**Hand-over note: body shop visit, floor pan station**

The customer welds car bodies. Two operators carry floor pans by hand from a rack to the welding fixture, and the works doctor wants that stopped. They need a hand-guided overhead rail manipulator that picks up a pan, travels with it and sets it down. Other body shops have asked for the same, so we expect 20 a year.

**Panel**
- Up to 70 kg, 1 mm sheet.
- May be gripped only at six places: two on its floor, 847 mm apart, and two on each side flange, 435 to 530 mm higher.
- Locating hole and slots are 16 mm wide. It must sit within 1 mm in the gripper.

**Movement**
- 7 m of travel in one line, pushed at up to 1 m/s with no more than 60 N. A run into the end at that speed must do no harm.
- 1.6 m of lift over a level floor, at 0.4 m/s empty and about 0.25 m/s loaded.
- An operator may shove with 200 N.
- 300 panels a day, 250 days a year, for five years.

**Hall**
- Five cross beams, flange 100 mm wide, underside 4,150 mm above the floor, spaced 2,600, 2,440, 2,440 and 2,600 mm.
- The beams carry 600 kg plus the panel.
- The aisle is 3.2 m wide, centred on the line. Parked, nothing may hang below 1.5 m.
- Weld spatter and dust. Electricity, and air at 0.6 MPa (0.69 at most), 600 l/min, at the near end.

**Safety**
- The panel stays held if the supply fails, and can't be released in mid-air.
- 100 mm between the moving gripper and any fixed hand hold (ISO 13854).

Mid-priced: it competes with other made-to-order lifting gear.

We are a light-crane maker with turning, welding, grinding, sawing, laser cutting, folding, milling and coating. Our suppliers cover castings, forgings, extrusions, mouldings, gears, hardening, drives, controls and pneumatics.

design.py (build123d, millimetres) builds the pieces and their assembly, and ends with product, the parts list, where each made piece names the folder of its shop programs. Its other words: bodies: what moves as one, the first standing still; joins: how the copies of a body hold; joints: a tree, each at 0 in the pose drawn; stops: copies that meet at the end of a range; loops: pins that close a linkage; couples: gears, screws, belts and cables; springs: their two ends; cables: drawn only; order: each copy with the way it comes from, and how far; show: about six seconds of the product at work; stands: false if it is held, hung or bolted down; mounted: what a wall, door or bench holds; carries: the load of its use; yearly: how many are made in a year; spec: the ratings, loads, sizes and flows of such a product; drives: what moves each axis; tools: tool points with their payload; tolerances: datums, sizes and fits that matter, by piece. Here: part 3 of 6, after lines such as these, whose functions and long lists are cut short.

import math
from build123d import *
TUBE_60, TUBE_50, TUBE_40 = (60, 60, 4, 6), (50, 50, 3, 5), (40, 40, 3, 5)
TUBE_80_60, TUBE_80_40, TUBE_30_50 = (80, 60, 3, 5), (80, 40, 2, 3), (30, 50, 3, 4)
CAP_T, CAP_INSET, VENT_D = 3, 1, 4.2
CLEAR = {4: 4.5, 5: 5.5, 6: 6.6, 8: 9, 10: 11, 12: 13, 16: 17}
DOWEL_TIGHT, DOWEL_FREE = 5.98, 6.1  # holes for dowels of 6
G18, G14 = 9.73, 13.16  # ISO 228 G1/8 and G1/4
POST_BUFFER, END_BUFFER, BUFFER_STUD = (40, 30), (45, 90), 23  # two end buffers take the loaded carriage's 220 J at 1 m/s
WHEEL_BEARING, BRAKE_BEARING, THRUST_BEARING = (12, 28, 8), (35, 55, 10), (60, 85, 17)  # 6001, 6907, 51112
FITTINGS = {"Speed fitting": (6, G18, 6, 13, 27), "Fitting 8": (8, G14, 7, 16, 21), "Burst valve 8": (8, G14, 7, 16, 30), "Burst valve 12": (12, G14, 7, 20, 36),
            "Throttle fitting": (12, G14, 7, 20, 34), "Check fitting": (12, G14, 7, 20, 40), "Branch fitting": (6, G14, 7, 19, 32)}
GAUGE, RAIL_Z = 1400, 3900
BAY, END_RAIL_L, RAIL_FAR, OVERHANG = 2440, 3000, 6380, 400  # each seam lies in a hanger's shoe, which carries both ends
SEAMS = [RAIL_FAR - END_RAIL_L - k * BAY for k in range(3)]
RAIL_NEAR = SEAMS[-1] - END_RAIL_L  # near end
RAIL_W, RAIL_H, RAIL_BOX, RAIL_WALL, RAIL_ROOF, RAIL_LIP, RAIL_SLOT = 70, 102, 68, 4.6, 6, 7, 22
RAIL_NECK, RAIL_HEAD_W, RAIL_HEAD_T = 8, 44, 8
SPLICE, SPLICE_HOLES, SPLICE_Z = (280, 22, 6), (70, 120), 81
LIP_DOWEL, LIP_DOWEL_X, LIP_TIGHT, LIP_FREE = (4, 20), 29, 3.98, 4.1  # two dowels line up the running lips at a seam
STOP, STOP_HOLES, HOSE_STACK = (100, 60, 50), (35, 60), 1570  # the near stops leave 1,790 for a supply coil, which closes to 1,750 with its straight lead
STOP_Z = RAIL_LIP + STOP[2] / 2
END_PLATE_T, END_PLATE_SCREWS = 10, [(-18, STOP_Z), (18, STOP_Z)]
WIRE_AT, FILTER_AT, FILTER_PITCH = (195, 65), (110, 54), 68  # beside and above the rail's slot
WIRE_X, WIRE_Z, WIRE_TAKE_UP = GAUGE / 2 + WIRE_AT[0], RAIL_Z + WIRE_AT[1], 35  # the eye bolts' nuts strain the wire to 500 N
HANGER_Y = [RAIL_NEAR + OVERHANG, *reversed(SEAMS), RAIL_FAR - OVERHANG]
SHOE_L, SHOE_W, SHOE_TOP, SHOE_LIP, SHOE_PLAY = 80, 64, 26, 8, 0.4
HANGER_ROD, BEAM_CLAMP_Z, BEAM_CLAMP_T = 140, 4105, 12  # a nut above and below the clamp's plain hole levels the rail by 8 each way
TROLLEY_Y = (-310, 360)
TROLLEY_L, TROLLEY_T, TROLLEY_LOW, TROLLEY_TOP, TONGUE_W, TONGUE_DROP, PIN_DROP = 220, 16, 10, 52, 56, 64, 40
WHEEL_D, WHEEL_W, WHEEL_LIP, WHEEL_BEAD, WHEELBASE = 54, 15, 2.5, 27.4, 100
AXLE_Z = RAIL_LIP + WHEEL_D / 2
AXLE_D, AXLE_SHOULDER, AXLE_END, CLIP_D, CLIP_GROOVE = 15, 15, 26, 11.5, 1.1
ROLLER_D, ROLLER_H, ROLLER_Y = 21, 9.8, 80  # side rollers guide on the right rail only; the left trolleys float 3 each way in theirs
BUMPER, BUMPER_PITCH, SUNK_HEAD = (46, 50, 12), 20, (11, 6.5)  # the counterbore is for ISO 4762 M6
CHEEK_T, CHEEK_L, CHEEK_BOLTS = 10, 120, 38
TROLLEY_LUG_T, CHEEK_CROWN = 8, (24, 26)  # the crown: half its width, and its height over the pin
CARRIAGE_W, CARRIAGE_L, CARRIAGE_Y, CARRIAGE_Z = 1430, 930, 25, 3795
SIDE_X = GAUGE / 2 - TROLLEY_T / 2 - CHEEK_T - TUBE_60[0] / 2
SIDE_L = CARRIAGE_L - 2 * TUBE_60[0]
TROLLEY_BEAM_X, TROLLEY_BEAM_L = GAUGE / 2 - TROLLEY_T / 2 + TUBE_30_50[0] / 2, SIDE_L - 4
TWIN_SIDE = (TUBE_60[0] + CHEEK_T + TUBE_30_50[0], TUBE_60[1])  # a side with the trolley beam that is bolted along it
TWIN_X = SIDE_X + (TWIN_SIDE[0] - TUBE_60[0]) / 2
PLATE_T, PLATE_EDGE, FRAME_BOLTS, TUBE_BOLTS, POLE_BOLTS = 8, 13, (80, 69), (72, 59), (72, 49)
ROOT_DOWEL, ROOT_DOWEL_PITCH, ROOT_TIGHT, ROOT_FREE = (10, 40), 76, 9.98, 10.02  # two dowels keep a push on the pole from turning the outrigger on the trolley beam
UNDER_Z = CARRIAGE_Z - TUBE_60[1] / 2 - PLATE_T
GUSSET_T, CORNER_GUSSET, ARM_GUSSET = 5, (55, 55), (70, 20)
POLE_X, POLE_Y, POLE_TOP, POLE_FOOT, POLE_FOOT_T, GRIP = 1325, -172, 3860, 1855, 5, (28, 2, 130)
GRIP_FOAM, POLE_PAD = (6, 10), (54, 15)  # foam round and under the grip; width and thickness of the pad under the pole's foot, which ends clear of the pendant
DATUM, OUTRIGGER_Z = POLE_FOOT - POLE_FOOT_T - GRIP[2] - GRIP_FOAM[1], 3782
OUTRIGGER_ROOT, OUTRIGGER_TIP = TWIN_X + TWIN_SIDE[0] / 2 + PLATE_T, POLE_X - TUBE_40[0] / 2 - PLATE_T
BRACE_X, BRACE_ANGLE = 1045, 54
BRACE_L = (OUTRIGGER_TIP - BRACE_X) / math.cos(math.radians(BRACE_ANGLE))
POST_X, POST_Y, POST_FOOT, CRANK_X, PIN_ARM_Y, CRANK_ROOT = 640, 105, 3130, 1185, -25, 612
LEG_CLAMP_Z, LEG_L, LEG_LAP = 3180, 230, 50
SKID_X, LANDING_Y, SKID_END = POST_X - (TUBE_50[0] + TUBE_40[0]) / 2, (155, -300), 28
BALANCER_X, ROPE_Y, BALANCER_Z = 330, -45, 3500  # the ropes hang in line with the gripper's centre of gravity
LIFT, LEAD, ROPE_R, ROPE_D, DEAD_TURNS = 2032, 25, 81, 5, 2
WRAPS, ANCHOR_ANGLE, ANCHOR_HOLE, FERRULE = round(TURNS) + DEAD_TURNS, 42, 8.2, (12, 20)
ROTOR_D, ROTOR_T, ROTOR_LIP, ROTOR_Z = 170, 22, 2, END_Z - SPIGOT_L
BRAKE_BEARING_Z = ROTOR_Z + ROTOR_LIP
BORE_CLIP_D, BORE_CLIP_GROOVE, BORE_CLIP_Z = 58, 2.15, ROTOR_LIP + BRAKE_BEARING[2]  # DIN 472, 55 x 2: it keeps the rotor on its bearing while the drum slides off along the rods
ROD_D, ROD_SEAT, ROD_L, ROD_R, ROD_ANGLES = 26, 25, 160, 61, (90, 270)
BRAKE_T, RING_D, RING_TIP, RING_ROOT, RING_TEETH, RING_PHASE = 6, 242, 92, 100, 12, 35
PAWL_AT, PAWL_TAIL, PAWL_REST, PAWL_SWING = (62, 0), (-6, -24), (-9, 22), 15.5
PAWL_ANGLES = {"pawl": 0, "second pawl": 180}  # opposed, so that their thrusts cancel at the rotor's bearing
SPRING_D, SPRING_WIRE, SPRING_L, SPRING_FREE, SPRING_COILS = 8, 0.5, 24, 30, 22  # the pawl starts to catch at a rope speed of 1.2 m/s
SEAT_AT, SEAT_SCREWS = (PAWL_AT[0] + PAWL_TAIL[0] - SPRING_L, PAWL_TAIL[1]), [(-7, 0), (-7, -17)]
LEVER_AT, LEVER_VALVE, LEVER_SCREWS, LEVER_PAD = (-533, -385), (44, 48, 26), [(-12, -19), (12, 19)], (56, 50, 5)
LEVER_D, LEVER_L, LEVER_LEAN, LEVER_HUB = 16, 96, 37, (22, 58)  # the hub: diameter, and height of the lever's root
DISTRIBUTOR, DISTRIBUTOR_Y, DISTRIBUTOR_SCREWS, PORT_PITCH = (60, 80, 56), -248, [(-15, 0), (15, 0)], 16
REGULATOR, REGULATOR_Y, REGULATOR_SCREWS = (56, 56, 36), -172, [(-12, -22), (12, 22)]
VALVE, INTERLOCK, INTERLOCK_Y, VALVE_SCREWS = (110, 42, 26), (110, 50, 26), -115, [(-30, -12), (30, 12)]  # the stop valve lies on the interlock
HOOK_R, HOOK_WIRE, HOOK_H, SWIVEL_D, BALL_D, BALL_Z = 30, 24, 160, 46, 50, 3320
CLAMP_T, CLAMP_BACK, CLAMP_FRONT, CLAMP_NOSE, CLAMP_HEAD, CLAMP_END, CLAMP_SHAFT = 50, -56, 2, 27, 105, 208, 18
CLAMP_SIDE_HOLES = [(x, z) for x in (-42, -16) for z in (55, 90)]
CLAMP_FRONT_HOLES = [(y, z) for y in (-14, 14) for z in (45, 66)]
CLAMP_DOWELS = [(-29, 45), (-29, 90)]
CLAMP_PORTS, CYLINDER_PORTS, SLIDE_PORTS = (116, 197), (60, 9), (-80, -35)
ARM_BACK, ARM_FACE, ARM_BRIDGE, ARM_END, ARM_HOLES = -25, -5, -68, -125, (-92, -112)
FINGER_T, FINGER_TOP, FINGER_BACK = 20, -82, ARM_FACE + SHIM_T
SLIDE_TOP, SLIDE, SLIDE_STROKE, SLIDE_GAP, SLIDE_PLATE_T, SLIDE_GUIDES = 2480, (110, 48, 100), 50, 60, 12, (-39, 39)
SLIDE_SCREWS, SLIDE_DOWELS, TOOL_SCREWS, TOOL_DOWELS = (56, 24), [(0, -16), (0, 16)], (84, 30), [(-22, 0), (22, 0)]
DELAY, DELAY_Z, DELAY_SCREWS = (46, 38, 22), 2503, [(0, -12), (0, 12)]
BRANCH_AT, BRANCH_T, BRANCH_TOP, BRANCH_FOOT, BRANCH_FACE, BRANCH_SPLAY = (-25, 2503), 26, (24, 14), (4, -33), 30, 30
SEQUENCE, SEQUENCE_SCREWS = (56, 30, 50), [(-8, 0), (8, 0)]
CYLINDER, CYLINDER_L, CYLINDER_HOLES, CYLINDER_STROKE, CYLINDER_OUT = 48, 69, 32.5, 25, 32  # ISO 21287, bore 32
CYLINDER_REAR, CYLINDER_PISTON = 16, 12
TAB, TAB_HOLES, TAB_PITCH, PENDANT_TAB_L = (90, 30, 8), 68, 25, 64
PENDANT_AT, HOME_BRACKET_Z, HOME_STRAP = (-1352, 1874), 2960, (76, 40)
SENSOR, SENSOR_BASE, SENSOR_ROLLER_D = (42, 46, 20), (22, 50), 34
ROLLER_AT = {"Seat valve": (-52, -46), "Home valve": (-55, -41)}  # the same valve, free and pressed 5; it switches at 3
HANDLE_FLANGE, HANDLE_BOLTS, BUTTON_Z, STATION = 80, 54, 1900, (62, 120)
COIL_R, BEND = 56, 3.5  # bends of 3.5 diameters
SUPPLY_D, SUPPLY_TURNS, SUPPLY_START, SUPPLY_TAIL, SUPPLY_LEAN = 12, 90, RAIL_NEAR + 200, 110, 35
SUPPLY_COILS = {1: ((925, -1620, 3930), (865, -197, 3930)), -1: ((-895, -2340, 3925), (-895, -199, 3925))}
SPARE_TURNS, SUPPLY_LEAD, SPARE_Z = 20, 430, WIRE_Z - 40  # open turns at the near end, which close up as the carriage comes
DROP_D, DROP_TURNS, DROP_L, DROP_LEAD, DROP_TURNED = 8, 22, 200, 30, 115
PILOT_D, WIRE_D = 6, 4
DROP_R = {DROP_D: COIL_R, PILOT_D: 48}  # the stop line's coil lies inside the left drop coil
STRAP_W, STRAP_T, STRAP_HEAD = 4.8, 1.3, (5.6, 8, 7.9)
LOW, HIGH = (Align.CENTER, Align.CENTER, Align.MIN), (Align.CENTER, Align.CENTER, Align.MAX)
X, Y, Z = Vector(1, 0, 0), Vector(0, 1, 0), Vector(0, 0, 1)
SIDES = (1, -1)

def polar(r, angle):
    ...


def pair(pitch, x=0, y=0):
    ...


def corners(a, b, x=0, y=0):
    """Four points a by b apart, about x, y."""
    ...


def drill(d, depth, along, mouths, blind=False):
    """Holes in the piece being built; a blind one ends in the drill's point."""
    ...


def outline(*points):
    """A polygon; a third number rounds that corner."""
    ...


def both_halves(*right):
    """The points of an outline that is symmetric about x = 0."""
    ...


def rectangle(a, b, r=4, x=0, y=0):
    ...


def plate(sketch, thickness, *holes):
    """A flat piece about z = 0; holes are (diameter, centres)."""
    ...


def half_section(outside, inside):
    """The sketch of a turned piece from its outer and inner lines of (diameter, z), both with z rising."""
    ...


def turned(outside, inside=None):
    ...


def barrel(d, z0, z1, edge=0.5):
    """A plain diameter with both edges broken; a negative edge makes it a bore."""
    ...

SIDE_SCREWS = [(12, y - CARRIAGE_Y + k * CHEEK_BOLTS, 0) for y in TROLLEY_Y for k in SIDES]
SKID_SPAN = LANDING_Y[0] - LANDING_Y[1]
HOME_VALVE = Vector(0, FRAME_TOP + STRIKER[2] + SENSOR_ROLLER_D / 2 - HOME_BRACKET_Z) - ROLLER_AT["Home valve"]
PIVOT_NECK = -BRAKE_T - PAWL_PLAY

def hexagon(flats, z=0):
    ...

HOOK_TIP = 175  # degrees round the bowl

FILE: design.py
def make_hook():
    """About the middle of its bowl, in the xz plane; the rope is gripped in a cone socket over the swivel, where its length is set."""
    neck = HOOK_R * math.sqrt(3)
    with BuildPart() as hook:
        with BuildLine(Plane.XZ):
            RadiusArc((0, neck), polar(HOOK_R, 60), -HOOK_R)
            ThreePointArc(polar(HOOK_R, 60), (0, -HOOK_R), polar(HOOK_R, HOOK_TIP))
        with BuildSketch(Plane.XY.offset(neck)):
            Circle(HOOK_WIRE / 2)
        sweep()
        add(turned([(HOOK_WIRE + 6, neck), (SWIVEL_D, neck + 8), (SWIVEL_D, neck + 30), (SWIVEL_D - 8, neck + 33), (SWIVEL_D, neck + 36), (SWIVEL_D, neck + 58),
                    (18, neck + 76), (18, HOOK_H - 3), (12, HOOK_H)]))
        drill(ROPE_D, 30, -Z, [(0, 0, HOOK_H)])
    return hook.part


def make_hook_latch():
    """Sprung leaf across the hook's throat, on a collar round its neck."""
    x, z = polar(HOOK_R - HOOK_WIRE / 2 + 2, HOOK_TIP)
    neck = HOOK_R * math.sqrt(3)
    with BuildPart() as latch:
        extrude(Plane.XZ * outline((x, z), (-HOOK_WIRE / 2 - 1, neck), (-HOOK_WIRE / 2 - 1.8, neck), (x - 0.8, z + 0.1)), amount=4, both=True)
        add(turned([(HOOK_WIRE + 6, neck - 0.8), (HOOK_WIRE + 6, neck)], [(HOOK_WIRE + 0.1, neck - 0.8), (HOOK_WIRE + 0.1, neck)]))
    return latch.part


def make_rope_ferrule():
    d, length = FERRULE
    nose = -0.3 * (d + 0.5 - ANCHOR_HOLE)
    return turned([(ANCHOR_HOLE, nose), (d, -0.15), (d, length)], [(ROPE_D, nose), (ROPE_D, length)])


def make_marker_ball():
    with BuildPart() as ball:
        Sphere(BALL_D / 2)
        Hole(ROPE_D / 2)
    return ball.part


def coil_path(d, turns, length, lead, twist=1, r=COIL_R):
    """Lines and arcs of a recoil hose along z: a lead along the axis, a quarter turn, then the half turns. twist -1 winds it left-handed."""
    bend, rise, corner = BEND * d, length / turns / 2, 1 - math.sqrt(0.5)
    y = -twist * r
    path = [[(-bend, y, -lead), (-bend, y, -bend)], [(-bend, y, -bend), (corner * bend - bend, y, -corner * bend), (0, y, 0)], [(0, y, 0), (*polar(r, -45 * twist), 0), (r, 0, 0)]]
    return path + [[(*polar(r, twist * 180 * (k + j)), (k + j) * rise) for j in (0, 0.5, 1)] for k in range(2 * turns)]


def coil_exit(d, length, twist=1, r=COIL_R):
    """The quarter bend from a coil's last turn to the direction of its axis."""
    bend = BEND * d
    return [[(r, twist * y, length + bend + z) for y, z in (polar(bend, a) for a in (-90, -45, 0))]]

def supply_coil_place(side):
    """Its lead lies on top, and its tail points down and inward to the outrigger."""
    near, far = (Vector(p) for p in SUPPLY_COILS[side])
    axis = (far - near).normalized()
    return at(near, side * axis.cross(Z), axis) * Rot(0, 0, side * SUPPLY_LEAN)


def supply_path(side):
    """From the near end: the spare turns, a straight lead, the close turns, and the tail."""
    near, far = (Vector(p) for p in SUPPLY_COILS[side])
    length, spare_length = (far - near).length, near.Y - SUPPLY_LEAD - SUPPLY_START
    place = supply_coil_place(side).inverse() * at((side * WIRE_X, near.Y - SUPPLY_LEAD, SPARE_Z), -side * X, -Y) * Rot(0, 0, side * SUPPLY_LEAN)
    spare = coil_path(SUPPLY_D, SPARE_TURNS, spare_length, 0, side)[1:] + coil_exit(SUPPLY_D, spare_length, side)
    spare = [[point(place, p) for p in reversed(arc)] for arc in reversed(spare)]
    close = coil_path(SUPPLY_D, SUPPLY_TURNS, length, 0, side)[1:]
    return [*spare, [spare[-1][-1], close[0][0]], *close, [(COIL_R, 0, length), (COIL_R, side * SUPPLY_TAIL, length)]]


def drop_path(d):
    return coil_path(d, DROP_TURNS, DROP_L, DROP_LEAD, r=DROP_R[d]) + coil_exit(d, DROP_L, r=DROP_R[d])


def recoil_hose(d, path):
    with BuildPart() as hose:
        with BuildLine():
            first, *_ = [(ThreePointArc if len(points) == 3 else Line)(*points) for points in path]
        with BuildSketch(Plane(first @ 0, z_dir=first % 0)):
            RegularPolygon(d / 2, 8)
        sweep()
    return hose.part


def make_supply_coil(side):
    return recoil_hose(SUPPLY_D, supply_path(side))


def make_drop_coil(d):
    return recoil_hose(d, drop_path(d))


def make_fitting(d, thread, length, flats, height):
    with BuildPart() as fitting:
        add(turned([(thread - 1.4, -length), (thread, 0.7 - length), (thread, 0), (flats - 1.5, 0), (flats - 1.5, height - 3), (d + 2, height - 2.5), (d + 2, height - 1.4), (d + 4, height - 1.4), (d + 4, height)]))
        extrude(hexagon(flats), amount=5)
        drill(d + 0.2, 15, -Z, [(0, 0, height)])
        Hole(0.35 * d)
    return fitting.part


def band(discs, beyond):
    """The outline of a band that is drawn tight round these discs (x, y, r), and lies this far beyond them."""
    hull = list(dict.fromkeys(max(discs, key=lambda d: Vector(d[:2]).dot(Vector(polar(1, a))) + d[2]) for a in range(1, 360, 2)))
    straights = []
    for (x0, y0, r0), (x1, y1, r1) in zip(hull, hull[1:] + hull[:1]):
        out = math.degrees(math.atan2(y1 - y0, x1 - x0) - math.acos((r0 - r1) / math.hypot(x1 - x0, y1 - y0)))
        straights.append((Vector(x0, y0) + polar(r0 + beyond, out), Vector(x1, y1) + polar(r1 + beyond, out)))
    with BuildSketch() as sketch:
        with BuildLine():
            for (start, end), (following, _) in zip(straights, straights[1:] + straights[:1]):
                Line(start, end)
                TangentArc(end, following, tangent=end - start)
        make_face()
    return sketch.sketch


def make_cable_tie(section, hoses):
    """Round a tube along z and the hoses that lie on it; the head is on the -x side."""
    w, h, _, r = section
    discs = [(x, y, r) for x, y in corners(w - 2 * r, h - 2 * r)] + hoses
    with BuildPart() as tie:
        with BuildSketch():
            add(band(discs, STRAP_T))
            add(band(discs, 0), mode=Mode.SUBTRACT)
        extrude(amount=STRAP_W / 2, both=True)
        extrude(rectangle(*STRAP_HEAD[:2], 1, -(w + STRAP_T + STRAP_HEAD[0]) / 2), amount=STRAP_HEAD[2] / 2, both=True)
    return tie.part


SOCKET_L = 6


def sockets(along, mouths, d=PILOT_D):
    """Built-in push-in ports on the piece being built."""
    for mouth in mouths:
        with Locations(Plane(mouth, z_dir=along)):
            Cylinder(d / 2 + 2.5, SOCKET_L, align=LOW)
            Cylinder(d / 2 + 0.1, 2 * SOCKET_L, mode=Mode.SUBTRACT)


def port_grid(size, tubes, rows=1):
    """The (tube, y, z) of the ports on one end of a valve block."""
    pitch, rise = (min(PORT_PITCH, room / count - 1) for room, count in ((size[1], len(tubes)), (size[2], rows)))
    return [(d, (i - (len(tubes) - 1) / 2) * pitch, size[2] / 2 + (j - (rows - 1) / 2) * rise) for j in range(rows) for i, d in enumerate(tubes)]


DISTRIBUTOR_PORTS = {end: port_grid(DISTRIBUTOR, [PILOT_D] * 4, 3) for end in SIDES}  # even ports lie on the release gallery, odd ones on the grip gallery
VALVE_PORTS = {-1: port_grid(VALVE, [PILOT_D] * 3), 1: port_grid(VALVE, [PILOT_D] * 2)}  # the supply between the two outlets; the pilot of each outlet lies opposite it
REGULATOR_PORTS = {-1: port_grid(REGULATOR, [PILOT_D] * 3), 1: port_grid(REGULATOR, [DROP_D, 0, PILOT_D])[::2]}  # three outlets; the inlet and an outlet
INTERLOCK_PORTS = {-1: port_grid(INTERLOCK, [PILOT_D, DROP_D, PILOT_D]), 1: port_grid(INTERLOCK, [PILOT_D] * 2)}  # inlet, pilot and outlet; inlet and outlet of the second way
STOP_VALVE_PORTS = {-1: port_grid(INTERLOCK, [PILOT_D] * 2), 1: port_grid(INTERLOCK, [DROP_D, DROP_D, PILOT_D])}  # stop line in and on; outlet, inlet, and stop line on
SEQUENCE_PORTS, LEVER_PORTS = ({end: port_grid(size, [PILOT_D]) for end in SIDES} for size in (SEQUENCE, LEVER_VALVE))
DELAY_PORTS = {-1: port_grid(DELAY, [PILOT_D] * 2), 1: []}  # outlet and inlet


def valve_block(size, ports, screws):
    with BuildPart() as block:
        extrude(rectangle(*size[:2], 2), amount=size[2])
        for end in SIDES:
            for d, y, z in ports[end]:
                sockets(end * X, [(end * size[0] / 2, y, z)], d)
        drill(CLEAR[4], size[2], Z, screws)
    return block.part


def make_distributor():
    return valve_block(DISTRIBUTOR, DISTRIBUTOR_PORTS, DISTRIBUTOR_SCREWS)


def make_pilot_valve():
    return valve_block(VALVE, VALVE_PORTS, VALVE_SCREWS)


def make_interlock_valve():
    return valve_block(INTERLOCK, INTERLOCK_PORTS, VALVE_SCREWS)


def make_stop_valve():
    return valve_block(INTERLOCK, STOP_VALVE_PORTS, VALVE_SCREWS)


def make_sequence_valve():
    return valve_block(SEQUENCE, SEQUENCE_PORTS, SEQUENCE_SCREWS)


def make_delay_valve():
    return valve_block(DELAY, DELAY_PORTS, DELAY_SCREWS)


def make_lever_valve():
    hub, root = LEVER_HUB
    with BuildPart() as valve:
        add(valve_block(LEVER_VALVE, LEVER_PORTS, LEVER_SCREWS))
        add(turned([(hub, LEVER_VALVE[2]), (hub, root + 6), (hub - 6, root + 9)]))
        with Locations(Location((0, 0, root), (0, -LEVER_LEAN, 0))):
            add(turned([(LEVER_D - 2, 0), (LEVER_D - 2, 30), (LEVER_D, 32), (LEVER_D + 2, LEVER_L - 3), (LEVER_D - 3, LEVER_L)]))
    return valve.part


BRANCH_EDGE = Vector(polar(BRANCH_FACE, BRANCH_SPLAY))
BRANCH_OUTLET, BRANCH_CORNER = (Vector(BRANCH_FOOT) + BRANCH_EDGE * share for share in (0.5, 1))
BRANCH_PORTS = {0: ((0, BRANCH_TOP[1], BRANCH_T / 2), Y)} | {s: ((s * BRANCH_OUTLET.X, BRANCH_OUTLET.Y, BRANCH_T / 2), Vector(polar(1, s * BRANCH_SPLAY - 90))) for s in SIDES}


def make_branch_block():
    """An inlet on top and two splayed outlets below; z = 0 is its back, y up."""
    with BuildPart() as block:
        extrude(outline(*both_halves(BRANCH_FOOT, (BRANCH_CORNER.X, BRANCH_CORNER.Y, 2), (*BRANCH_TOP, 4))), amount=BRANCH_T, dir=Z)
        for mouth, out in BRANCH_PORTS.values():
            drill(G14, 9, -out, [mouth])
        drill(CLEAR[4], BRANCH_T, Z, DISTRIBUTOR_SCREWS)
    return block.part


def make_regulator():
    with BuildPart() as regulator:
        add(valve_block(REGULATOR, REGULATOR_PORTS, REGULATOR_SCREWS))
        add(turned([(38, REGULATOR[2]), (28, 48), (28, 52), (34, 52), (32, 74)]))
    return regulator.part


def make_filter_regulator():
    """z = 0 is the back of its bracket, y up. The body goes on the bracket either way round, so that its outlet faces outboard on both rails."""
    with BuildPart() as unit:
        extrude(rectangle(FILTER_PITCH + 14, 30), amount=4)
        extrude(rectangle(42, 42), amount=50)
        with Locations(Location((0, 0, 28), (-90, 0, 0))):
            add(turned([(8, -112), (8, -100), (36, -90), (36, 30), (26, 36), (30, 38), (28, 66)]))
        for end in SIDES:
            sockets(end * X, [(end * 21, 0, 28)], SUPPLY_D)
        drill(CLEAR[5], 4, Z, [(k * FILTER_PITCH / 2, 0) for k in SIDES])
    return unit.part


SENSOR_PORTS = [(SENSOR[0] / 2 + SENSOR_BASE[0], y, 0) for y in (-14, -29)]  # inlet and outlet


def make_roller_valve(x, y):
    """About its two fixing holes; the lever reaches to the roller's pin at x, y."""
    w, h, t = SENSOR
    with BuildPart() as valve:
        add(plate(rectangle(w, h, 2, 0, 8 - h / 2), t, (CLEAR[5], [(k * TAB_PITCH / 2, 0) for k in SIDES])))
        add(plate(outline((1 - w / 2, -20), (x - 7, y + 3), (x - 2, y - 7), (1 - w / 2, -32)), 3))
        with Locations((x, y)):
            Cylinder(3, 14)
    return valve.part


def make_valve_base():
    """The roller valve's plug-on port block."""
    with BuildPart() as base:
        add(plate(rectangle(*SENSOR_BASE, 3, (SENSOR[0] + SENSOR_BASE[0]) / 2, 8 - SENSOR_BASE[1] / 2), SENSOR[2] - 1))
        sockets(X, SENSOR_PORTS)
    return base.part


def make_valve_roller():
    with BuildPart() as roller:
        revolve(half_section(barrel(SENSOR_ROLLER_D, 1.6, 9, 1), [(6.05, 1.6), (6.05, 9)]), Axis.Z)
    return roller.part


BUTTON_PORTS = [(x, STATION[1] / 2, 0) for x in (-24, -12, 0, 12, 24)]  # supply and outlet of "shut", the stop line, outlet and supply of "open"
STOP_BUTTON = [(16, 0), (16, 8), (30, 8), (30, 13), (20, 17)]


def make_button_station():
    with BuildPart() as station:
        add(plate(rectangle(*STATION, 1), SENSOR[2], (CLEAR[5], [(k * TAB_PITCH / 2, 0) for k in SIDES])))
        with Locations(*[(0, y, SENSOR[2] / 2) for y in (-44, -16)]):
            add(turned([(26, 0), (26, 6), (20, 6), (20, 11), (18, 12)]))
        with Locations((0, 36, SENSOR[2] / 2)):
            add(turned(STOP_BUTTON))
        sockets(Y, BUTTON_PORTS)
    return station.part


PENDANT_TOP, PENDANT_HEAD, PENDANT_GRIP = Location((-34, 54, 0), (0, 0, -14)), (38, 86, 32), (25, 204)  # the grip: diameter, and its end below the top
PENDANT_PORTS, PENDANT_PILOTS = [(x, 0, 6.5) for x in (-9, 9)], [(x, 0, -9) for x in (-12, 0, 12)]  # lift air in and out; to and from the home valve, and the stop line


def make_pendant():
    """Up and down levers over a slim, slanted grip, and a stop button; about its two fixing holes."""
    (w, length, t), (d, end) = PENDANT_HEAD, PENDANT_GRIP
    with BuildPart() as body:
        add(plate(outline(*both_halves((d / 2 + 1, -length, 2), (w / 2, -length / 2, 30), (w / 2, 0, 1))), t))
        add(Rot(90, 0, 0) * turned([(d - 2, length), (d, length + 30), (d, end - 3), (d - 5, end)]))
        with Locations((0, 0, -7), (0, 0, 7)):
            add(plate(outline((-12, -62), (-30, -76, 8), (-27, -125, 1), (-23, -125, 1), (-25, -79, 4), (-12, -70)), 11))
        with Locations((0, -26, t / 2)):
            add(turned([(12, 0), (12, 5), (22, 5), (22, 9), (15, 12)]))
        sockets(Y, PENDANT_PORTS, SUPPLY_D)
        sockets(Y, PENDANT_PILOTS)
    with BuildPart() as pendant:
        add(plate(outline((20, -26, 4), (20, 20, 4), (-36, 20), (-46, -18)), SENSOR[2], (CLEAR[5], pair(TAB_PITCH))))
        add(PENDANT_TOP * body.part)
    return pendant.part


def make_clamp_body():
    """Toggle clamp of 40 bore: head, barrel with sensor slots, and end caps."""
    middle, wide = (CLAMP_BACK + CLAMP_FRONT) / 2, CLAMP_FRONT - CLAMP_BACK
    head = outline((CLAMP_BACK, CLAMP_HEAD), (CLAMP_BACK, 10, 12), (-24, -CLAMP_NOSE, 12), (CLAMP_NOSE, -CLAMP_NOSE, 24), (CLAMP_NOSE, 16, 12), (CLAMP_FRONT, 33), (CLAMP_FRONT, CLAMP_HEAD))
    with BuildPart() as clamp:
        extrude(Plane.XZ * head, amount=CLAMP_T / 2, both=True)
        extrude(Plane.XY.offset(CLAMP_HEAD) * rectangle(wide - 5, CLAMP_T - 4, 9, middle), amount=CLAMP_END - CLAMP_HEAD)
        for z in CLAMP_PORTS:
            extrude(Plane.XY.offset(z - 9) * rectangle(wide, CLAMP_T, 5, middle), amount=20)
        with Locations(*[(x, y, sum(CLAMP_PORTS) / 2 + 1) for x, y in corners(18, CLAMP_T - 4, middle)]):
            Box(4, 4, CLAMP_PORTS[1] - CLAMP_PORTS[0] - 20, mode=Mode.SUBTRACT)
        extrude(Pos(middle, 0) * hexagon(8, CLAMP_END), amount=-6, mode=Mode.SUBTRACT)  # sets the opening angle
        drill(CLAMP_SHAFT + 0.06, CLAMP_T, Y, [(0, -CLAMP_T / 2, 0)])
        for k in SIDES:
            drill(6, 12, -k * Y, [(x, k * CLAMP_T / 2, z) for x, z in CLAMP_SIDE_HOLES])
            drill(DOWEL_FREE, 11, -k * Y, [(x, k * CLAMP_T / 2, z) for x, z in CLAMP_DOWELS])
        drill(6, 12, -X, [(CLAMP_FRONT, y, z) for y, z in CLAMP_FRONT_HOLES])
        drill(G18, 8, X, [(CLAMP_BACK, 0, z) for z in CLAMP_PORTS])
    return clamp.part


def make_clamp_arm():
    """The clamp's shaft with its fork arm, offset 15."""
    inner, cheek = CLAMP_T / 2 + 0.2, 8
    with BuildPart() as arm:
        for y in (inner, -inner - cheek):
            with BuildSketch(Plane.XZ.offset(y)):
                Circle(17)
                add(outline((-14, 4), (ARM_BACK, -22, 15), (ARM_BACK, ARM_BRIDGE - 16), (ARM_FACE, ARM_BRIDGE - 16), (ARM_FACE, -30, 15), (9, -10)))
            extrude(amount=cheek, dir=-Y)
        Cylinder(CLAMP_SHAFT / 2, 2 * (inner + cheek + 1), rotation=(90, 0, 0))
        with Locations(((ARM_BACK + ARM_FACE) / 2, 0, ARM_BRIDGE)):
            Box(ARM_FACE - ARM_BACK, 2 * inner, 16, align=HIGH)
            Box(ARM_FACE - ARM_BACK, FINGER_T, ARM_BRIDGE - ARM_END, align=HIGH)
        drill(CLEAR[6], ARM_FACE - ARM_BACK, X, [(ARM_BACK, 0, z) for z in ARM_HOLES])
    return arm.part


def make_slide_body():
    """Guided cylinder of 32 bore, hanging from z = 0."""
    with BuildPart() as body:
        extrude(rectangle(*SLIDE[:2], 3), amount=-SLIDE[2])
        with Locations(*[(x, -SLIDE[1] / 2, 0) for x in (-20, 20)]):
            Box(5, 6, SLIDE[2], align=HIGH, mode=Mode.SUBTRACT)
        drill(16.06, SLIDE[2], -Z, [(x, 0) for x in SLIDE_GUIDES])
        drill(16.06, SLIDE[2], -Z, [(0, 0, -CYLINDER_REAR)])
        drill(32, SLIDE_STROKE + CYLINDER_PISTON, -Z, [(0, 0, -CYLINDER_REAR)])
        drill(6, 12, -Z, corners(*SLIDE_SCREWS))
        drill(DOWEL_FREE, 8, -Z, SLIDE_DOWELS)
        drill(G18, 7.5, -Y, [(0, SLIDE[1] / 2, z) for z in SLIDE_PORTS])
    return body.part


def make_slide_plate():
    """Tool plate with lengthened piston rod and guide rods, drawn in; z = 0 is its face."""
    reach = SLIDE_GAP + SLIDE[2] - CYLINDER_REAR
    with BuildPart() as slide:
        extrude(rectangle(SLIDE[0], SLIDE[1] - 4, 3), amount=SLIDE_PLATE_T)
        with Locations(*[(x, 0, SLIDE_PLATE_T) for x in SLIDE_GUIDES]):
            Cylinder(8, SLIDE_GAP + SLIDE[2] - 2, align=LOW)
        with Locations((0, 0, SLIDE_PLATE_T + reach)):
            Cylinder(8, reach, align=HIGH)
            Cylinder(15.95, CYLINDER_PISTON, align=HIGH)
        drill(6, SLIDE_PLATE_T, Z, corners(*TOOL_SCREWS))
        drill(DOWEL_FREE, 8, Z, TOOL_DOWELS)
    return slide.part


def make_cylinder_body(tapped):
    """Rear face on z = 0, rod toward +z, ports toward +y."""
    with BuildPart() as body:
        extrude(rectangle(CYLINDER, CYLINDER, 6), amount=CYLINDER_L)
        with Locations((CYLINDER / 2, 0), (-CYLINDER / 2, 0), (0, -CYLINDER / 2)):
            Box(5, 5, CYLINDER_L, align=LOW, mode=Mode.SUBTRACT)
        drill(32, CYLINDER_STROKE + CYLINDER_PISTON, Z, [(0, 0, CYLINDER_REAR)])
        drill(12.06, CYLINDER_L / 2, -Z, [(0, 0, CYLINDER_L)])
        drill(5.2, CYLINDER_L, Z, corners(CYLINDER_HOLES, CYLINDER_HOLES))
        if tapped:
            drill(6, 14, -Z, [(x, y, CYLINDER_L) for x, y in corners(CYLINDER_HOLES, CYLINDER_HOLES)])
        drill(G18, 7.5, -Y, [(0, CYLINDER / 2, z) for z in CYLINDER_PORTS])
    return body.part


def make_cylinder_rod():
    """Drawn out."""
    back, tip = CYLINDER_REAR + CYLINDER_STROKE, CYLINDER_L + CYLINDER_OUT
    with BuildPart() as rod:
        add(turned([(31.9, back), (31.9, back + CYLINDER_PISTON), (12, back + CYLINDER_PISTON), (12, tip)]))
        drill(8, 14, -Z, [(0, 0, tip)])
    return rod.part


# ================================================================ putting it together
PLACES, BODIES, JOINS, JOINTS, STOPS, DRIVES, SPRINGS = {}, {"track": []}, [], [], [], [], []


def at(origin=(0, 0, 0), x=X, z=Z):
    """The place that lays a piece's own x and z along these directions."""
    return Plane(Vector(origin), x_dir=x, z_dir=z).location


def facing(origin, z):
    """The place of a round piece whose own z points this way."""
    return Plane(Vector(origin), z_dir=z).location


def upright(side, x, y, z):
    """Own x outward, own y up; own z points to the front on the right side and to the rear on the left."""
    return at((side * x, y, z), side * X, -side * Y)


def point(place, p=(0, 0, 0)):
    return (place * Pos(Vector(p))).position


def way(place, direction):
    return point(place, direction) - place.position


def listed(v):
    return [round(c, 5) for c in v]


def spot(p):
    """A point of the hall in the product's frame."""
    return listed(Vector(p) - Z * DATUM)


class Stage:
    """Pieces that are put together in turn. Places and ways are in the stage's frame."""

    def __init__(self, name, body, frame=Location()):
        self.name, self.body, self.frame, self.steps = name, body, frame, []

    def copy(self, piece, place, body=None):
        PLACES.setdefault(piece, []).append(self.frame * place)
        name = f"{piece}-{len(PLACES[piece])}"
        BODIES.setdefault(body or self.body, []).append(name)
        return name

    def step(self, names, source, travel):
        self.steps.append({"put": names} | ({"from": listed(way(self.frame, source)), "travel": travel} if source is not None else {}))
        return names

    def put(self, piece, place, source=None, travel=40, body=None, **joins):
        name = self.step([self.copy(piece, place, body)], source, travel)[0]
        JOINS.extend([name, other, kind] for kind, others in joins.items() for other in ([others] if isinstance(others, str) else others))
        return name

    def unit(self, parts, source=None, travel=40):
        """Several copies in one step; parts are (piece, place) or (piece, place, body)."""
        return self.step([self.copy(*part) for part in parts], source, travel)

    def fasten(self, piece, frame, centres, z=0, head=1):
        """Screws or nuts that seat at height z of a frame, and come from its +z or -z."""
        travel = 5 + (int(piece.rpartition("x")[2]) if "x" in piece else 30)
        return self.unit([(piece, frame * at((x, y, z), X, head * Z)) for x, y in centres], way(frame, head * Z), travel)

    def dowel(self, length, frame, centres, into, d=6):
        """Presses dowels in from a frame's +z until their ends lie on its z = 0."""
        pins = self.unit([(f"Dowel {d}x{length}", frame * Pos(x, y, -length)) for x, y in centres], way(frame, Z), length + 5)
        JOINS.extend([pin, into, "press"] for pin in pins)

    def bush(self, tube_copy, section, across=(), upright=()):
        """Welds the bushes into a hollow section."""
        piece, _, number = tube_copy.rpartition("-")
        place = self.frame.inverse() * PLACES[piece][int(number) - 1]
        for screw, centre, axis, length in [(d, (x, 0, z), Y, section[0]) for d, x, z in across] + [(d, (x, y, 0), Z, section[1]) for d, x, y in upright]:
            self.put(f"Bush M{screw}x{length}", place * facing(centre, axis), way(place, axis), length + 5, weld=tube_copy)
        return tube_copy

    def take(self, stage, source=None, travel=60):
        self.steps.append({"group": stage.name, "steps": stage.steps})
        self.step(["@" + stage.name], source, travel)


def joint(name, kind, on, place, axis=Z, **more):
    """A joint that moves the body of its own name."""
    JOINTS.append({"name": name, "type": kind, "on": on, "moves": name, "at": spot(place.position), "axis": listed(way(place, axis))} | more)
    return name


def hand(side):
    return "right" if side > 0 else "left"


def add_buffer(stage, place, piece="Buffer"):
    return stage.unit([(piece, place), (piece + " stud", place)], way(place, Z), BUFFER_STUD + 5)[0]


def add_fittings(stage, frame, mouths, direction, piece="Speed fitting"):
    """Returns the places of their mouths."""
    places = [frame * facing(m, direction) for m in mouths]
    stage.unit([(piece, p) for p in places], way(frame, direction), 12)
    return [stage.frame * p * Pos(0, 0, FITTINGS[piece][-1]) for p in places]


def socket_mouths(frame, mouths, direction):
    return [frame * facing(m, direction) * Pos(0, 0, SOCKET_L) for m in mouths]


def add_valve_block(stage, piece, place, size, ports, screws=(), length=0):
    stage.put(piece, place, way(place, Z), 70)
    if screws:
        stage.fasten(f"Cap screw M4x{length}", place, screws, size[2])
    return {end: socket_mouths(stage.frame * place, [(end * size[0] / 2, y, z) for _, y, z in ports[end]], end * X) for end in SIDES}


def add_roller_valve(stage, face, side, piece="Seat valve"):
    """On a plate, toward the +z or -z of face, an upright frame between its two holes."""
    place = face * Pos(0, 0, side * SENSOR[2] / 2)
    stage.unit([(piece, place), ("Valve base", place), ("Valve roller", place * at(ROLLER_AT[piece], X, side * Z))], way(face, side * Z))
    stage.fasten("Cap screw M5x25", face, pair(TAB_PITCH), side * SENSOR[2], side)
    return socket_mouths(place, SENSOR_PORTS, X)


PORTS = {}  # the mouths of every air port, by unit


# ---------------------------------------------------------------- track and trolleys
def hang_rail(main, side):
    x, top = side * GAUGE / 2, RAIL_Z + RAIL_H
    main.unit([("Nut M16", Pos(x, y, BEAM_CLAMP_Z + BEAM_CLAMP_T)) for y in HANGER_Y], X, 50)
    main.unit([("Hanger rod", Pos(x, y, top + HANGER_ROD)) for y in HANGER_Y], -Z)
    main.fasten("Nut M16", Location(), [(x, y) for y in HANGER_Y], BEAM_CLAMP_Z, -1)
    main.steps[-1]["travel"] = HANGER_ROD
    main.unit([("Nut M16", Pos(x, y, top + SHOE_TOP)) for y in HANGER_Y], -Z, 60)
    main.unit([("Hanger shoe", at((x, y, top), Y)) for y in HANGER_Y], -Z)
    for far, near in zip([RAIL_FAR, *SEAMS], [*SEAMS, RAIL_NEAR]):
        rail = main.put("Rail" if far - near == BAY else "End rail", at((x, (far + near) / 2, RAIL_Z), Y), -Y, far - RAIL_NEAR)
        if near in SEAMS:
            d, length = LIP_DOWEL
            main.dowel(length, at((x, near - length / 2, RAIL_Z + RAIL_LIP / 2), X, -Y), pair(2 * LIP_DOWEL_X), rail, d)
    for y in SEAMS:
        seam, half = at((x, y, RAIL_Z + SPLICE_Z), Y, X), RAIL_NECK / 2 + SPLICE[2]
        holes = [p for h in SPLICE_HOLES for p in pair(2 * h)]
        for face in SIDES:
            main.put("Splice plate", seam * Pos(0, 0, face * (half - SPLICE[2] / 2)), -Y, SPLICE[0])
        main.fasten("Cap screw M8x35", seam, holes, half)
        main.fasten("Lock nut M8", seam, holes, -half, -1)


def bolt_stop(main, place):
    across, holes = place * at(z=Y), [(h, 0) for h in STOP_HOLES]
    main.fasten("Bolt M10x90", across, holes, RAIL_W / 2)
    main.fasten("Lock nut M10", across, holes, -RAIL_W / 2, -1)


def shut_rail(main, side, end):
    """end: -1 near, +1 far. Returns the buffer."""
    y, inset = (RAIL_FAR, 0) if end > 0 else (RAIL_NEAR, HOSE_STACK)
    mouth = at((side * GAUGE / 2, y, RAIL_Z + STOP_Z), -end * Y)
    stop = Stage(f"{hand(side)} {'far' if end > 0 else 'near'} stop", "track", mouth * Pos(inset, 0))
    stop.put("End stop", Location())
    buffer = add_buffer(stop, facing((STOP[0], 0, 0), X), "End buffer")
    main.take(stop, end * Y, inset + 150)
    bolt_stop(main, stop.frame)
    if inset:
        main.put("End stop", mouth, end * Y, STOP[0] + 10)
        bolt_stop(main, mouth)
    face, outward = upright(side, GAUGE / 2, y + end * END_PLATE_T / 2, RAIL_Z), -side * end
    main.put("Rail end plate", face, end * Y)
    main.fasten("Cap screw M8x25", face, END_PLATE_SCREWS, outward * END_PLATE_T / 2, outward)
    strainer = Stage(stop.name + " eye", "track", face * at((*WIRE_AT, -outward * END_PLATE_T / 2), X, -outward * Z))
    strainer.put("Eye bolt M8", Pos(0, 0, WIRE_TAKE_UP))
    strainer.put("Nut M8", Location(), -Z)
    main.take(strainer, -end * Y)
    main.fasten("Lock nut M8", face, [WIRE_AT], outward * END_PLATE_T / 2, outward)
    if end < 0:
        unit = at(point(face, (*FILTER_AT, outward * END_PLATE_T / 2)), X, -Y)
        main.put("Filter regulator", unit, -Y)
        main.fasten("Cap screw M5x12", unit, pair(FILTER_PITCH), 4)
        PORTS["filter", side] = socket_mouths(unit, [(side * 21, 0, 28)], side * X)
    return buffer


def build_trolley(main, side, y):
    """Returns its bumper."""
    name, outer_end = (f"{hand(side)} front", -1) if y < 0 else (f"{hand(side)} rear", 1)
    trolley = Stage(name + " trolley", "carriage", at((side * GAUGE / 2, y, RAIL_Z), Y, X))
    body = trolley.put("Trolley body", Location())
    for end in SIDES:
        centre = Pos(end * WHEELBASE / 2, AXLE_Z)
        axle = trolley.put("Axle", centre, Z, press=body)
        for face in SIDES:
            seat = centre * at((0, 0, face * AXLE_SHOULDER), X, face * Z)
            turning = joint(f"wheel {len(PLACES.get('Wheel', [])) + 1}", "hinge", "carriage", trolley.frame * seat, face * Z)
            wheel = Stage(turning, turning, trolley.frame * seat)
            tyre = wheel.put("Wheel", Pos(0, 0, -WHEEL_LIP))
            outer, inner = wheel.unit([("Wheel bearing outer", Location()), ("Wheel bearing inner", Location(), "carriage")], Z, 20)
            JOINS.extend([[outer, tyre, "press"], [outer, tyre, "snap"], [inner, axle, "press"]])
            trolley.take(wheel, face * Z, 20)
            trolley.put("Circlip", seat * Pos(0, 0, WHEEL_BEARING[2]), face * Z, 10)
        if side > 0:
            seat = at((end * ROLLER_Y, TROLLEY_LOW), X, -Y)
            turning = joint(f"side roller {len(PLACES.get('Side roller', [])) + 1}", "hinge", "carriage", trolley.frame * seat)
            trolley.put("Side roller", seat * Pos(0, 0, 0.3), -Y, 20, turning)
            trolley.put("Shoulder screw 8x10", seat, -Y, 30)
    nose = at((outer_end * (TROLLEY_L / 2 + BUMPER[2]), STOP_Z), Y, -outer_end * X)
    bumper = trolley.put("Trolley bumper", nose, outer_end * X)
    trolley.fasten("Cap screw M6x20", nose, pair(BUMPER_PITCH), SUNK_HEAD[1], -1)
    main.take(trolley, -Y, y - RAIL_NEAR + TROLLEY_L)
    return bumper


# ---------------------------------------------------------------- carriage
def build_carriage(main):
    frame, half = Stage("carriage frame", "carriage", Pos(0, CARRIAGE_Y, CARRIAGE_Z)), (CARRIAGE_L - TUBE_60[0]) / 2
    beams = {-1: frame.put("Carriage beam", Pos(0, -half))}
    sides = {s: frame.bush(frame.put("Carriage side", at((s * SIDE_X, 0), Y), Y, weld=beams[-1]), TUBE_60, SIDE_SCREWS) for s in SIDES}
    bearers = [frame.put("Bearer", at((s * BALANCER_X, 0), Y), Y, weld=beams[-1]) for s in SIDES]
    beams[1] = frame.put("Carriage beam", Pos(0, half), Y, weld=[*sides.values(), *bearers])
    for s in SIDES:
        for end in SIDES:
            frame.put("Beam cap", at((s * (CARRIAGE_W - CAP_T) / 2, end * half), Y, X), s * X, weld=beams[end])
            corner = (s * (SIDE_X - TUBE_60[0] / 2), end * SIDE_L / 2, 2 * GUSSET_T - TUBE_60[1] / 2)
            frame.put("Corner gusset", at(corner, -s * X, s * end * Z), -Z, weld=[beams[end], sides[s]])
    main.take(frame, -Z)
    for s in SIDES:
        trolleys, out = [at((s * GAUGE / 2, y, CARRIAGE_Z), s * Y, s * X) for y in TROLLEY_Y], TROLLEY_T / 2 + CHEEK_T
        member = Stage(f"{hand(s)} trolley beam", "carriage")
        beam = member.bush(member.put("Trolley beam", at((s * TROLLEY_BEAM_X, CARRIAGE_Y, CARRIAGE_Z), Y)), TUBE_30_50, SIDE_SCREWS)
        member.put("Cheek packer", at((s * (GAUGE - TROLLEY_T - CHEEK_T) / 2, POLE_Y, CARRIAGE_Z), Y, X), -s * X, weld=beam)
        for middle in trolleys:
            member.put("Trolley lug", middle * Pos(0, 0, (TROLLEY_T + TROLLEY_LUG_T) / 2), Z, weld=beam)
            main.put("Trolley cheek", middle * Pos(0, 0, CHEEK_T / 2 - out), -Z, 140)
        main.take(member, s * X)
        for middle in trolleys:
            main.fasten("Bolt M12x120", middle, pair(2 * CHEEK_BOLTS), TUBE_30_50[0] - TROLLEY_T / 2)
            main.fasten("Lock nut M12", middle, pair(2 * CHEEK_BOLTS), -out - TUBE_60[0], -1)
            main.fasten("Bolt M16x60", middle, [(0, RAIL_Z - PIN_DROP - CARRIAGE_Z)], TROLLEY_T / 2 + TROLLEY_LUG_T)
            main.fasten("Lock nut M16", middle, [(0, RAIL_Z - PIN_DROP - CARRIAGE_Z)], -out, -1)


class Sandwich:
    """Two plates and four long screws round a tube. The frame lies on its axis: x along it, z toward the welded plate."""

    def __init__(self, section, frame, bolts=TUBE_BOLTS):
        self.frame, self.half = frame, section[0] / 2
        self.plate, self.bolts, self.screw = ("Frame plate", FRAME_BOLTS, f"Cap screw M8x{section[0] + 30}") if section in (TUBE_60, TWIN_SIDE) else ("Tube plate", bolts, "Cap screw M8x80")

    def weld(self, stage, to, piece=None):
        return stage.put(piece or self.plate, self.frame * Pos(0, 0, self.half + PLATE_T / 2), way(self.frame, -Z), weld=to)

    def close(self, main, piece=None):
        main.put(piece or self.plate, self.frame * Pos(0, 0, -self.half - PLATE_T / 2), way(self.frame, -Z), 20)
        main.fasten(self.screw, self.frame, corners(*self.bolts), self.half + PLATE_T)
        main.fasten("Lock nut M8", self.frame, corners(*self.bolts), -self.half - PLATE_T, -1)


def clamp_home_valve(main):
    axis, half = upright(-1, CRANK_X, PIN_ARM_Y, HOME_BRACKET_Z), TUBE_40[0] / 2 + PLATE_T
    main.put("Home bracket", axis * Pos(0, 0, half - PLATE_T / 2), Y)
    main.put("Home strap", axis * Pos(0, 0, PLATE_T / 2 - half), -Y)
    main.fasten("Cap screw M8x70", axis, pair(POLE_BOLTS[1]), half)
    main.fasten("Lock nut M8", axis, pair(POLE_BOLTS[1]), -half, -1)
    PORTS["home valve"] = add_roller_valve(main, axis * Pos(HOME_VALVE + Z * half), 1, "Home valve")

def build_outrigger(main, side):
    out, half = side * X, TUBE_40[0] / 2
    root, tip = Sandwich(TWIN_SIDE, at((side * TWIN_X, POLE_Y, CARRIAGE_Z), Y, out)), Sandwich(TUBE_40, at((side * POLE_X, POLE_Y, OUTRIGGER_Z), Z, -out), POLE_BOLTS)
    arm = Stage(f"{hand(side)} outrigger", "carriage")
    beam = arm.put("Outrigger", at((side * (OUTRIGGER_ROOT + OUTRIGGER_TIP) / 2, POLE_Y, OUTRIGGER_Z), out))
    start = root.weld(arm, beam, "Root plate")
    end = tip.weld(arm, beam, "Outrigger plate")
    for up in SIDES:
        arm.put("Arm gusset", at((side * OUTRIGGER_TIP, POLE_Y, OUTRIGGER_Z + up * half), -out, side * up * Y), up * Z, weld=[beam, end])
    arm.dowel(ROOT_DOWEL[1], root.frame * Pos(0, 0, root.half + PLATE_T), pair(ROOT_DOWEL_PITCH), start, ROOT_DOWEL[0])
    main.take(arm, out)
    root.close(main)

    pole = Stage(f"{hand(side)} pole", "carriage")
    shaft = pole.put("Pole", at((side * POLE_X, POLE_Y, (POLE_TOP + POLE_FOOT) / 2), Z, Y))
    pole.put("Pole cap", Pos(side * POLE_X, POLE_Y, POLE_TOP + CAP_T / 2), Z, weld=shaft)
    foot = pole.put("Pole foot", Pos(side * POLE_X, POLE_Y, POLE_FOOT - POLE_FOOT_T / 2), -Z, weld=shaft)
    under = Vector(side * POLE_X, POLE_Y, POLE_FOOT - POLE_FOOT_T)
    grip = pole.put("Pole grip", facing(under, -Z), -Z, weld=foot)
    if side < 0:
        pendant = at((PENDANT_AT[0], POLE_Y - half - TAB[2] / 2, PENDANT_AT[1]), X, -Y)
        pole.put("Pendant tab", pendant * Rot(0, 0, 180), -Y, weld=shaft)
        pendant *= Pos(0, 0, (TAB[2] + SENSOR[2]) / 2)
        pole.put("Pendant", pendant, -Y)
        pole.fasten("Cap screw M5x25", pendant, pair(TAB_PITCH), SENSOR[2] / 2)
        PORTS["pendant"] = socket_mouths(pendant * PENDANT_TOP, PENDANT_PORTS + PENDANT_PILOTS, Y)
    pole.put("Pole pad", Pos(under - Z * POLE_PAD[1] / 2), -Z, 150, press=grip)
    pole.put("Grip foam", facing(under - Z * POLE_PAD[1], -Z), -Z, 150, press=grip)
    main.take(pole, out)
    tip.close(main, "Pole plate")
    main.fasten("Bolt M8x16", tip.frame, [(0, 0)], -half - 16, -1)

    top = Vector(side * BRACE_X, POLE_Y, OUTRIGGER_Z - half - PLATE_T)
    run, fall = polar(1, BRACE_ANGLE)
    slope = out * run - Z * fall
    ends = [Sandwich(TUBE_40, at((top.X, POLE_Y, OUTRIGGER_Z), X, -Z)), Sandwich(TUBE_40, at((side * POLE_X, POLE_Y, top.Z - BRACE_L * fall), Z, -out))]
    brace = Stage(f"{hand(side)} brace", "carriage")
    strut = brace.put("Brace", at(top + slope * BRACE_L / 2, slope, out * fall + Z * run))
    for end in ends:
        end.weld(brace, strut)
    main.take(brace, (-out - Z).normalized())
    for end in ends:
        end.close(main)


def add_leg(main, name, side, x, y, section):
    """The adjustable foot of a steadying post: a skid under the carriage, one foot under the crank. Returns its buffers."""
    clamp, half = Sandwich(section, at((side * x, y, LEG_CLAMP_Z), -Z, -side * X)), TUBE_40[0] / 2
    top = Vector(side * (x - section[0] / 2 + half), y, POST_FOOT - 6)
    leg, feet = Stage(name, "carriage"), [top - Z * LEG_L]
    sole = shaft = leg.put("Post leg", at(top - Z * LEG_L / 2, Z, Y))
    leg.put("Pole cap", Pos(top + Z * CAP_T / 2), Z, weld=shaft)
    clamp.weld(leg, shaft, "Leg plate")
    leg.steps[-1]["from"] = listed(-side * X)
    if x != CRANK_X:
        middle = Vector(side * SKID_X, sum(LANDING_Y) / 2, top.Z - LEG_L + half)
        leg.put("Pole cap", Pos(feet[0] - Z * CAP_T / 2), -Z, weld=shaft)
        sole = leg.put("Skid", at(middle, Y, -Z), -side * X, weld=shaft)
        for end in SIDES:
            leg.put("Pole cap", at(middle + end * Y * (SKID_SPAN / 2 + SKID_END + CAP_T / 2), X, Y), end * Y, weld=sole)
        feet = [middle + end * Y * SKID_SPAN / 2 - Z * half for end in SIDES]
    for foot in feet:
        leg.put("Leg foot", Pos(foot - Z * PLATE_T / 2), -Z, weld=sole)
    buffers = [add_buffer(leg, facing(foot - Z * PLATE_T, -Z)) for foot in feet]
    main.take(leg, -side * X)
    clamp.close(main)
    return buffers


def build_posts(main):
    buffers = {}
    for side in SIDES:
        head, post = Sandwich(TUBE_60, at((side * SIDE_X, POST_Y, CARRIAGE_Z), Y, -Z)), Stage(f"{hand(side)} post", "carriage")
        head.weld(post, post.put("Steady post", at((side * POST_X, POST_Y, (UNDER_Z + POST_FOOT) / 2), Z, Y)))
        main.take(post, -Z)
        head.close(main)
        buffers[side] = add_leg(main, f"{hand(side)} leg", side, POST_X, POST_Y, TUBE_50)
    head, crank = Sandwich(TUBE_60, at((-SIDE_X, PIN_ARM_Y, CARRIAGE_Z), Y, -Z)), Stage("cranked post", "carriage")
    half = TUBE_40[0] / 2
    arm = crank.put("Crank arm", Pos(-(CRANK_ROOT + CRANK_X + half) / 2, PIN_ARM_Y, UNDER_Z - half))
    head.weld(crank, arm)
    post = crank.put("Crank post", at((-CRANK_X, PIN_ARM_Y, (UNDER_Z - 2 * half + POST_FOOT) / 2), Z, Y), -Z, weld=arm)
    crank.put("Corner gusset", at((half - CRANK_X, PIN_ARM_Y, UNDER_Z - 2 * half), X, Y), -Y, weld=[arm, post])
    crank.put("Pole cap", at((-CRANK_X - half - CAP_T / 2, PIN_ARM_Y, UNDER_Z - half), Y, X), -X, weld=arm)
    crank.put("Pole cap", at((CAP_T / 2 - CRANK_ROOT, PIN_ARM_Y, UNDER_Z - half), Y, X), X, weld=arm)
    main.take(crank, -Z)
    head.close(main)
    add_leg(main, "outer leg", -1, CRANK_X, PIN_ARM_Y, TUBE_40)
    return buffers


# ---------------------------------------------------------------- balancers
def build_brake(side, frame):
    """Returns its stage, the pawls by their joints, and a rod."""
    turning = joint(f"{hand(side)} brake", "hinge", "carriage", frame * Pos(0, 0, BRAKE_BEARING_Z))
    brake, pawls = Stage(turning, turning, frame * Pos(0, 0, ROTOR_Z)), {}
    rotor = brake.put("Brake rotor", Location())
    rods = [brake.put("Brake rod", Pos(*polar(ROD_R, a), -ROD_L), -Z, press=rotor) for a in ROD_ANGLES]
    outer, _ = brake.unit([("Brake bearing outer", Pos(0, 0, ROTOR_LIP)), ("Brake bearing inner", Pos(0, 0, ROTOR_LIP), "carriage")], Z)
    JOINS.append([outer, rotor, "press"])
    brake.put("Bore circlip", Pos(0, 0, BORE_CLIP_Z), Z, 20)
    for name, angle in PAWL_ANGLES.items():
        pin, seat = (Rot(0, 0, angle) * Pos(*p) for p in (PAWL_AT, (*SEAT_AT, -BRAKE_T / 2)))
        rest = brake.put("Dowel 6x16", pin * Pos(*PAWL_REST, -BRAKE_T), -Z, press=rotor)
        pivot = pin * Pos(0, 0, PIVOT_NECK / 2)
        swinging = joint(f"{hand(side)} {name}", "hinge", turning, brake.frame * pivot, -Z, range=[0, PAWL_SWING])
        pawls[swinging] = brake.put("Brake pawl", pivot, -Z, body=swinging)
        brake.put("Pawl pin", pin, -Z)
        brake.put("Circlip", pin * Pos(0, 0, ROTOR_T), Z, 10)
        spring = brake.put("Pawl spring", seat * facing((0, 0, 0), X), way(seat, -X), 8, turning)
        brake.put("Spring seat", seat, way(seat, -X), 6)
        brake.fasten("Cap screw M4x16", seat, SEAT_SCREWS, -BRAKE_T / 2, -1)
        SPRINGS.append({"copy": spring, "from": [turning, spot(point(brake.frame * seat))], "to": [swinging, spot(point(brake.frame * seat, X * SPRING_L))]})
        STOPS.append({"joint": swinging, "at": 0, "between": [pawls[swinging], rest]})
    return brake, pawls, rods[0]
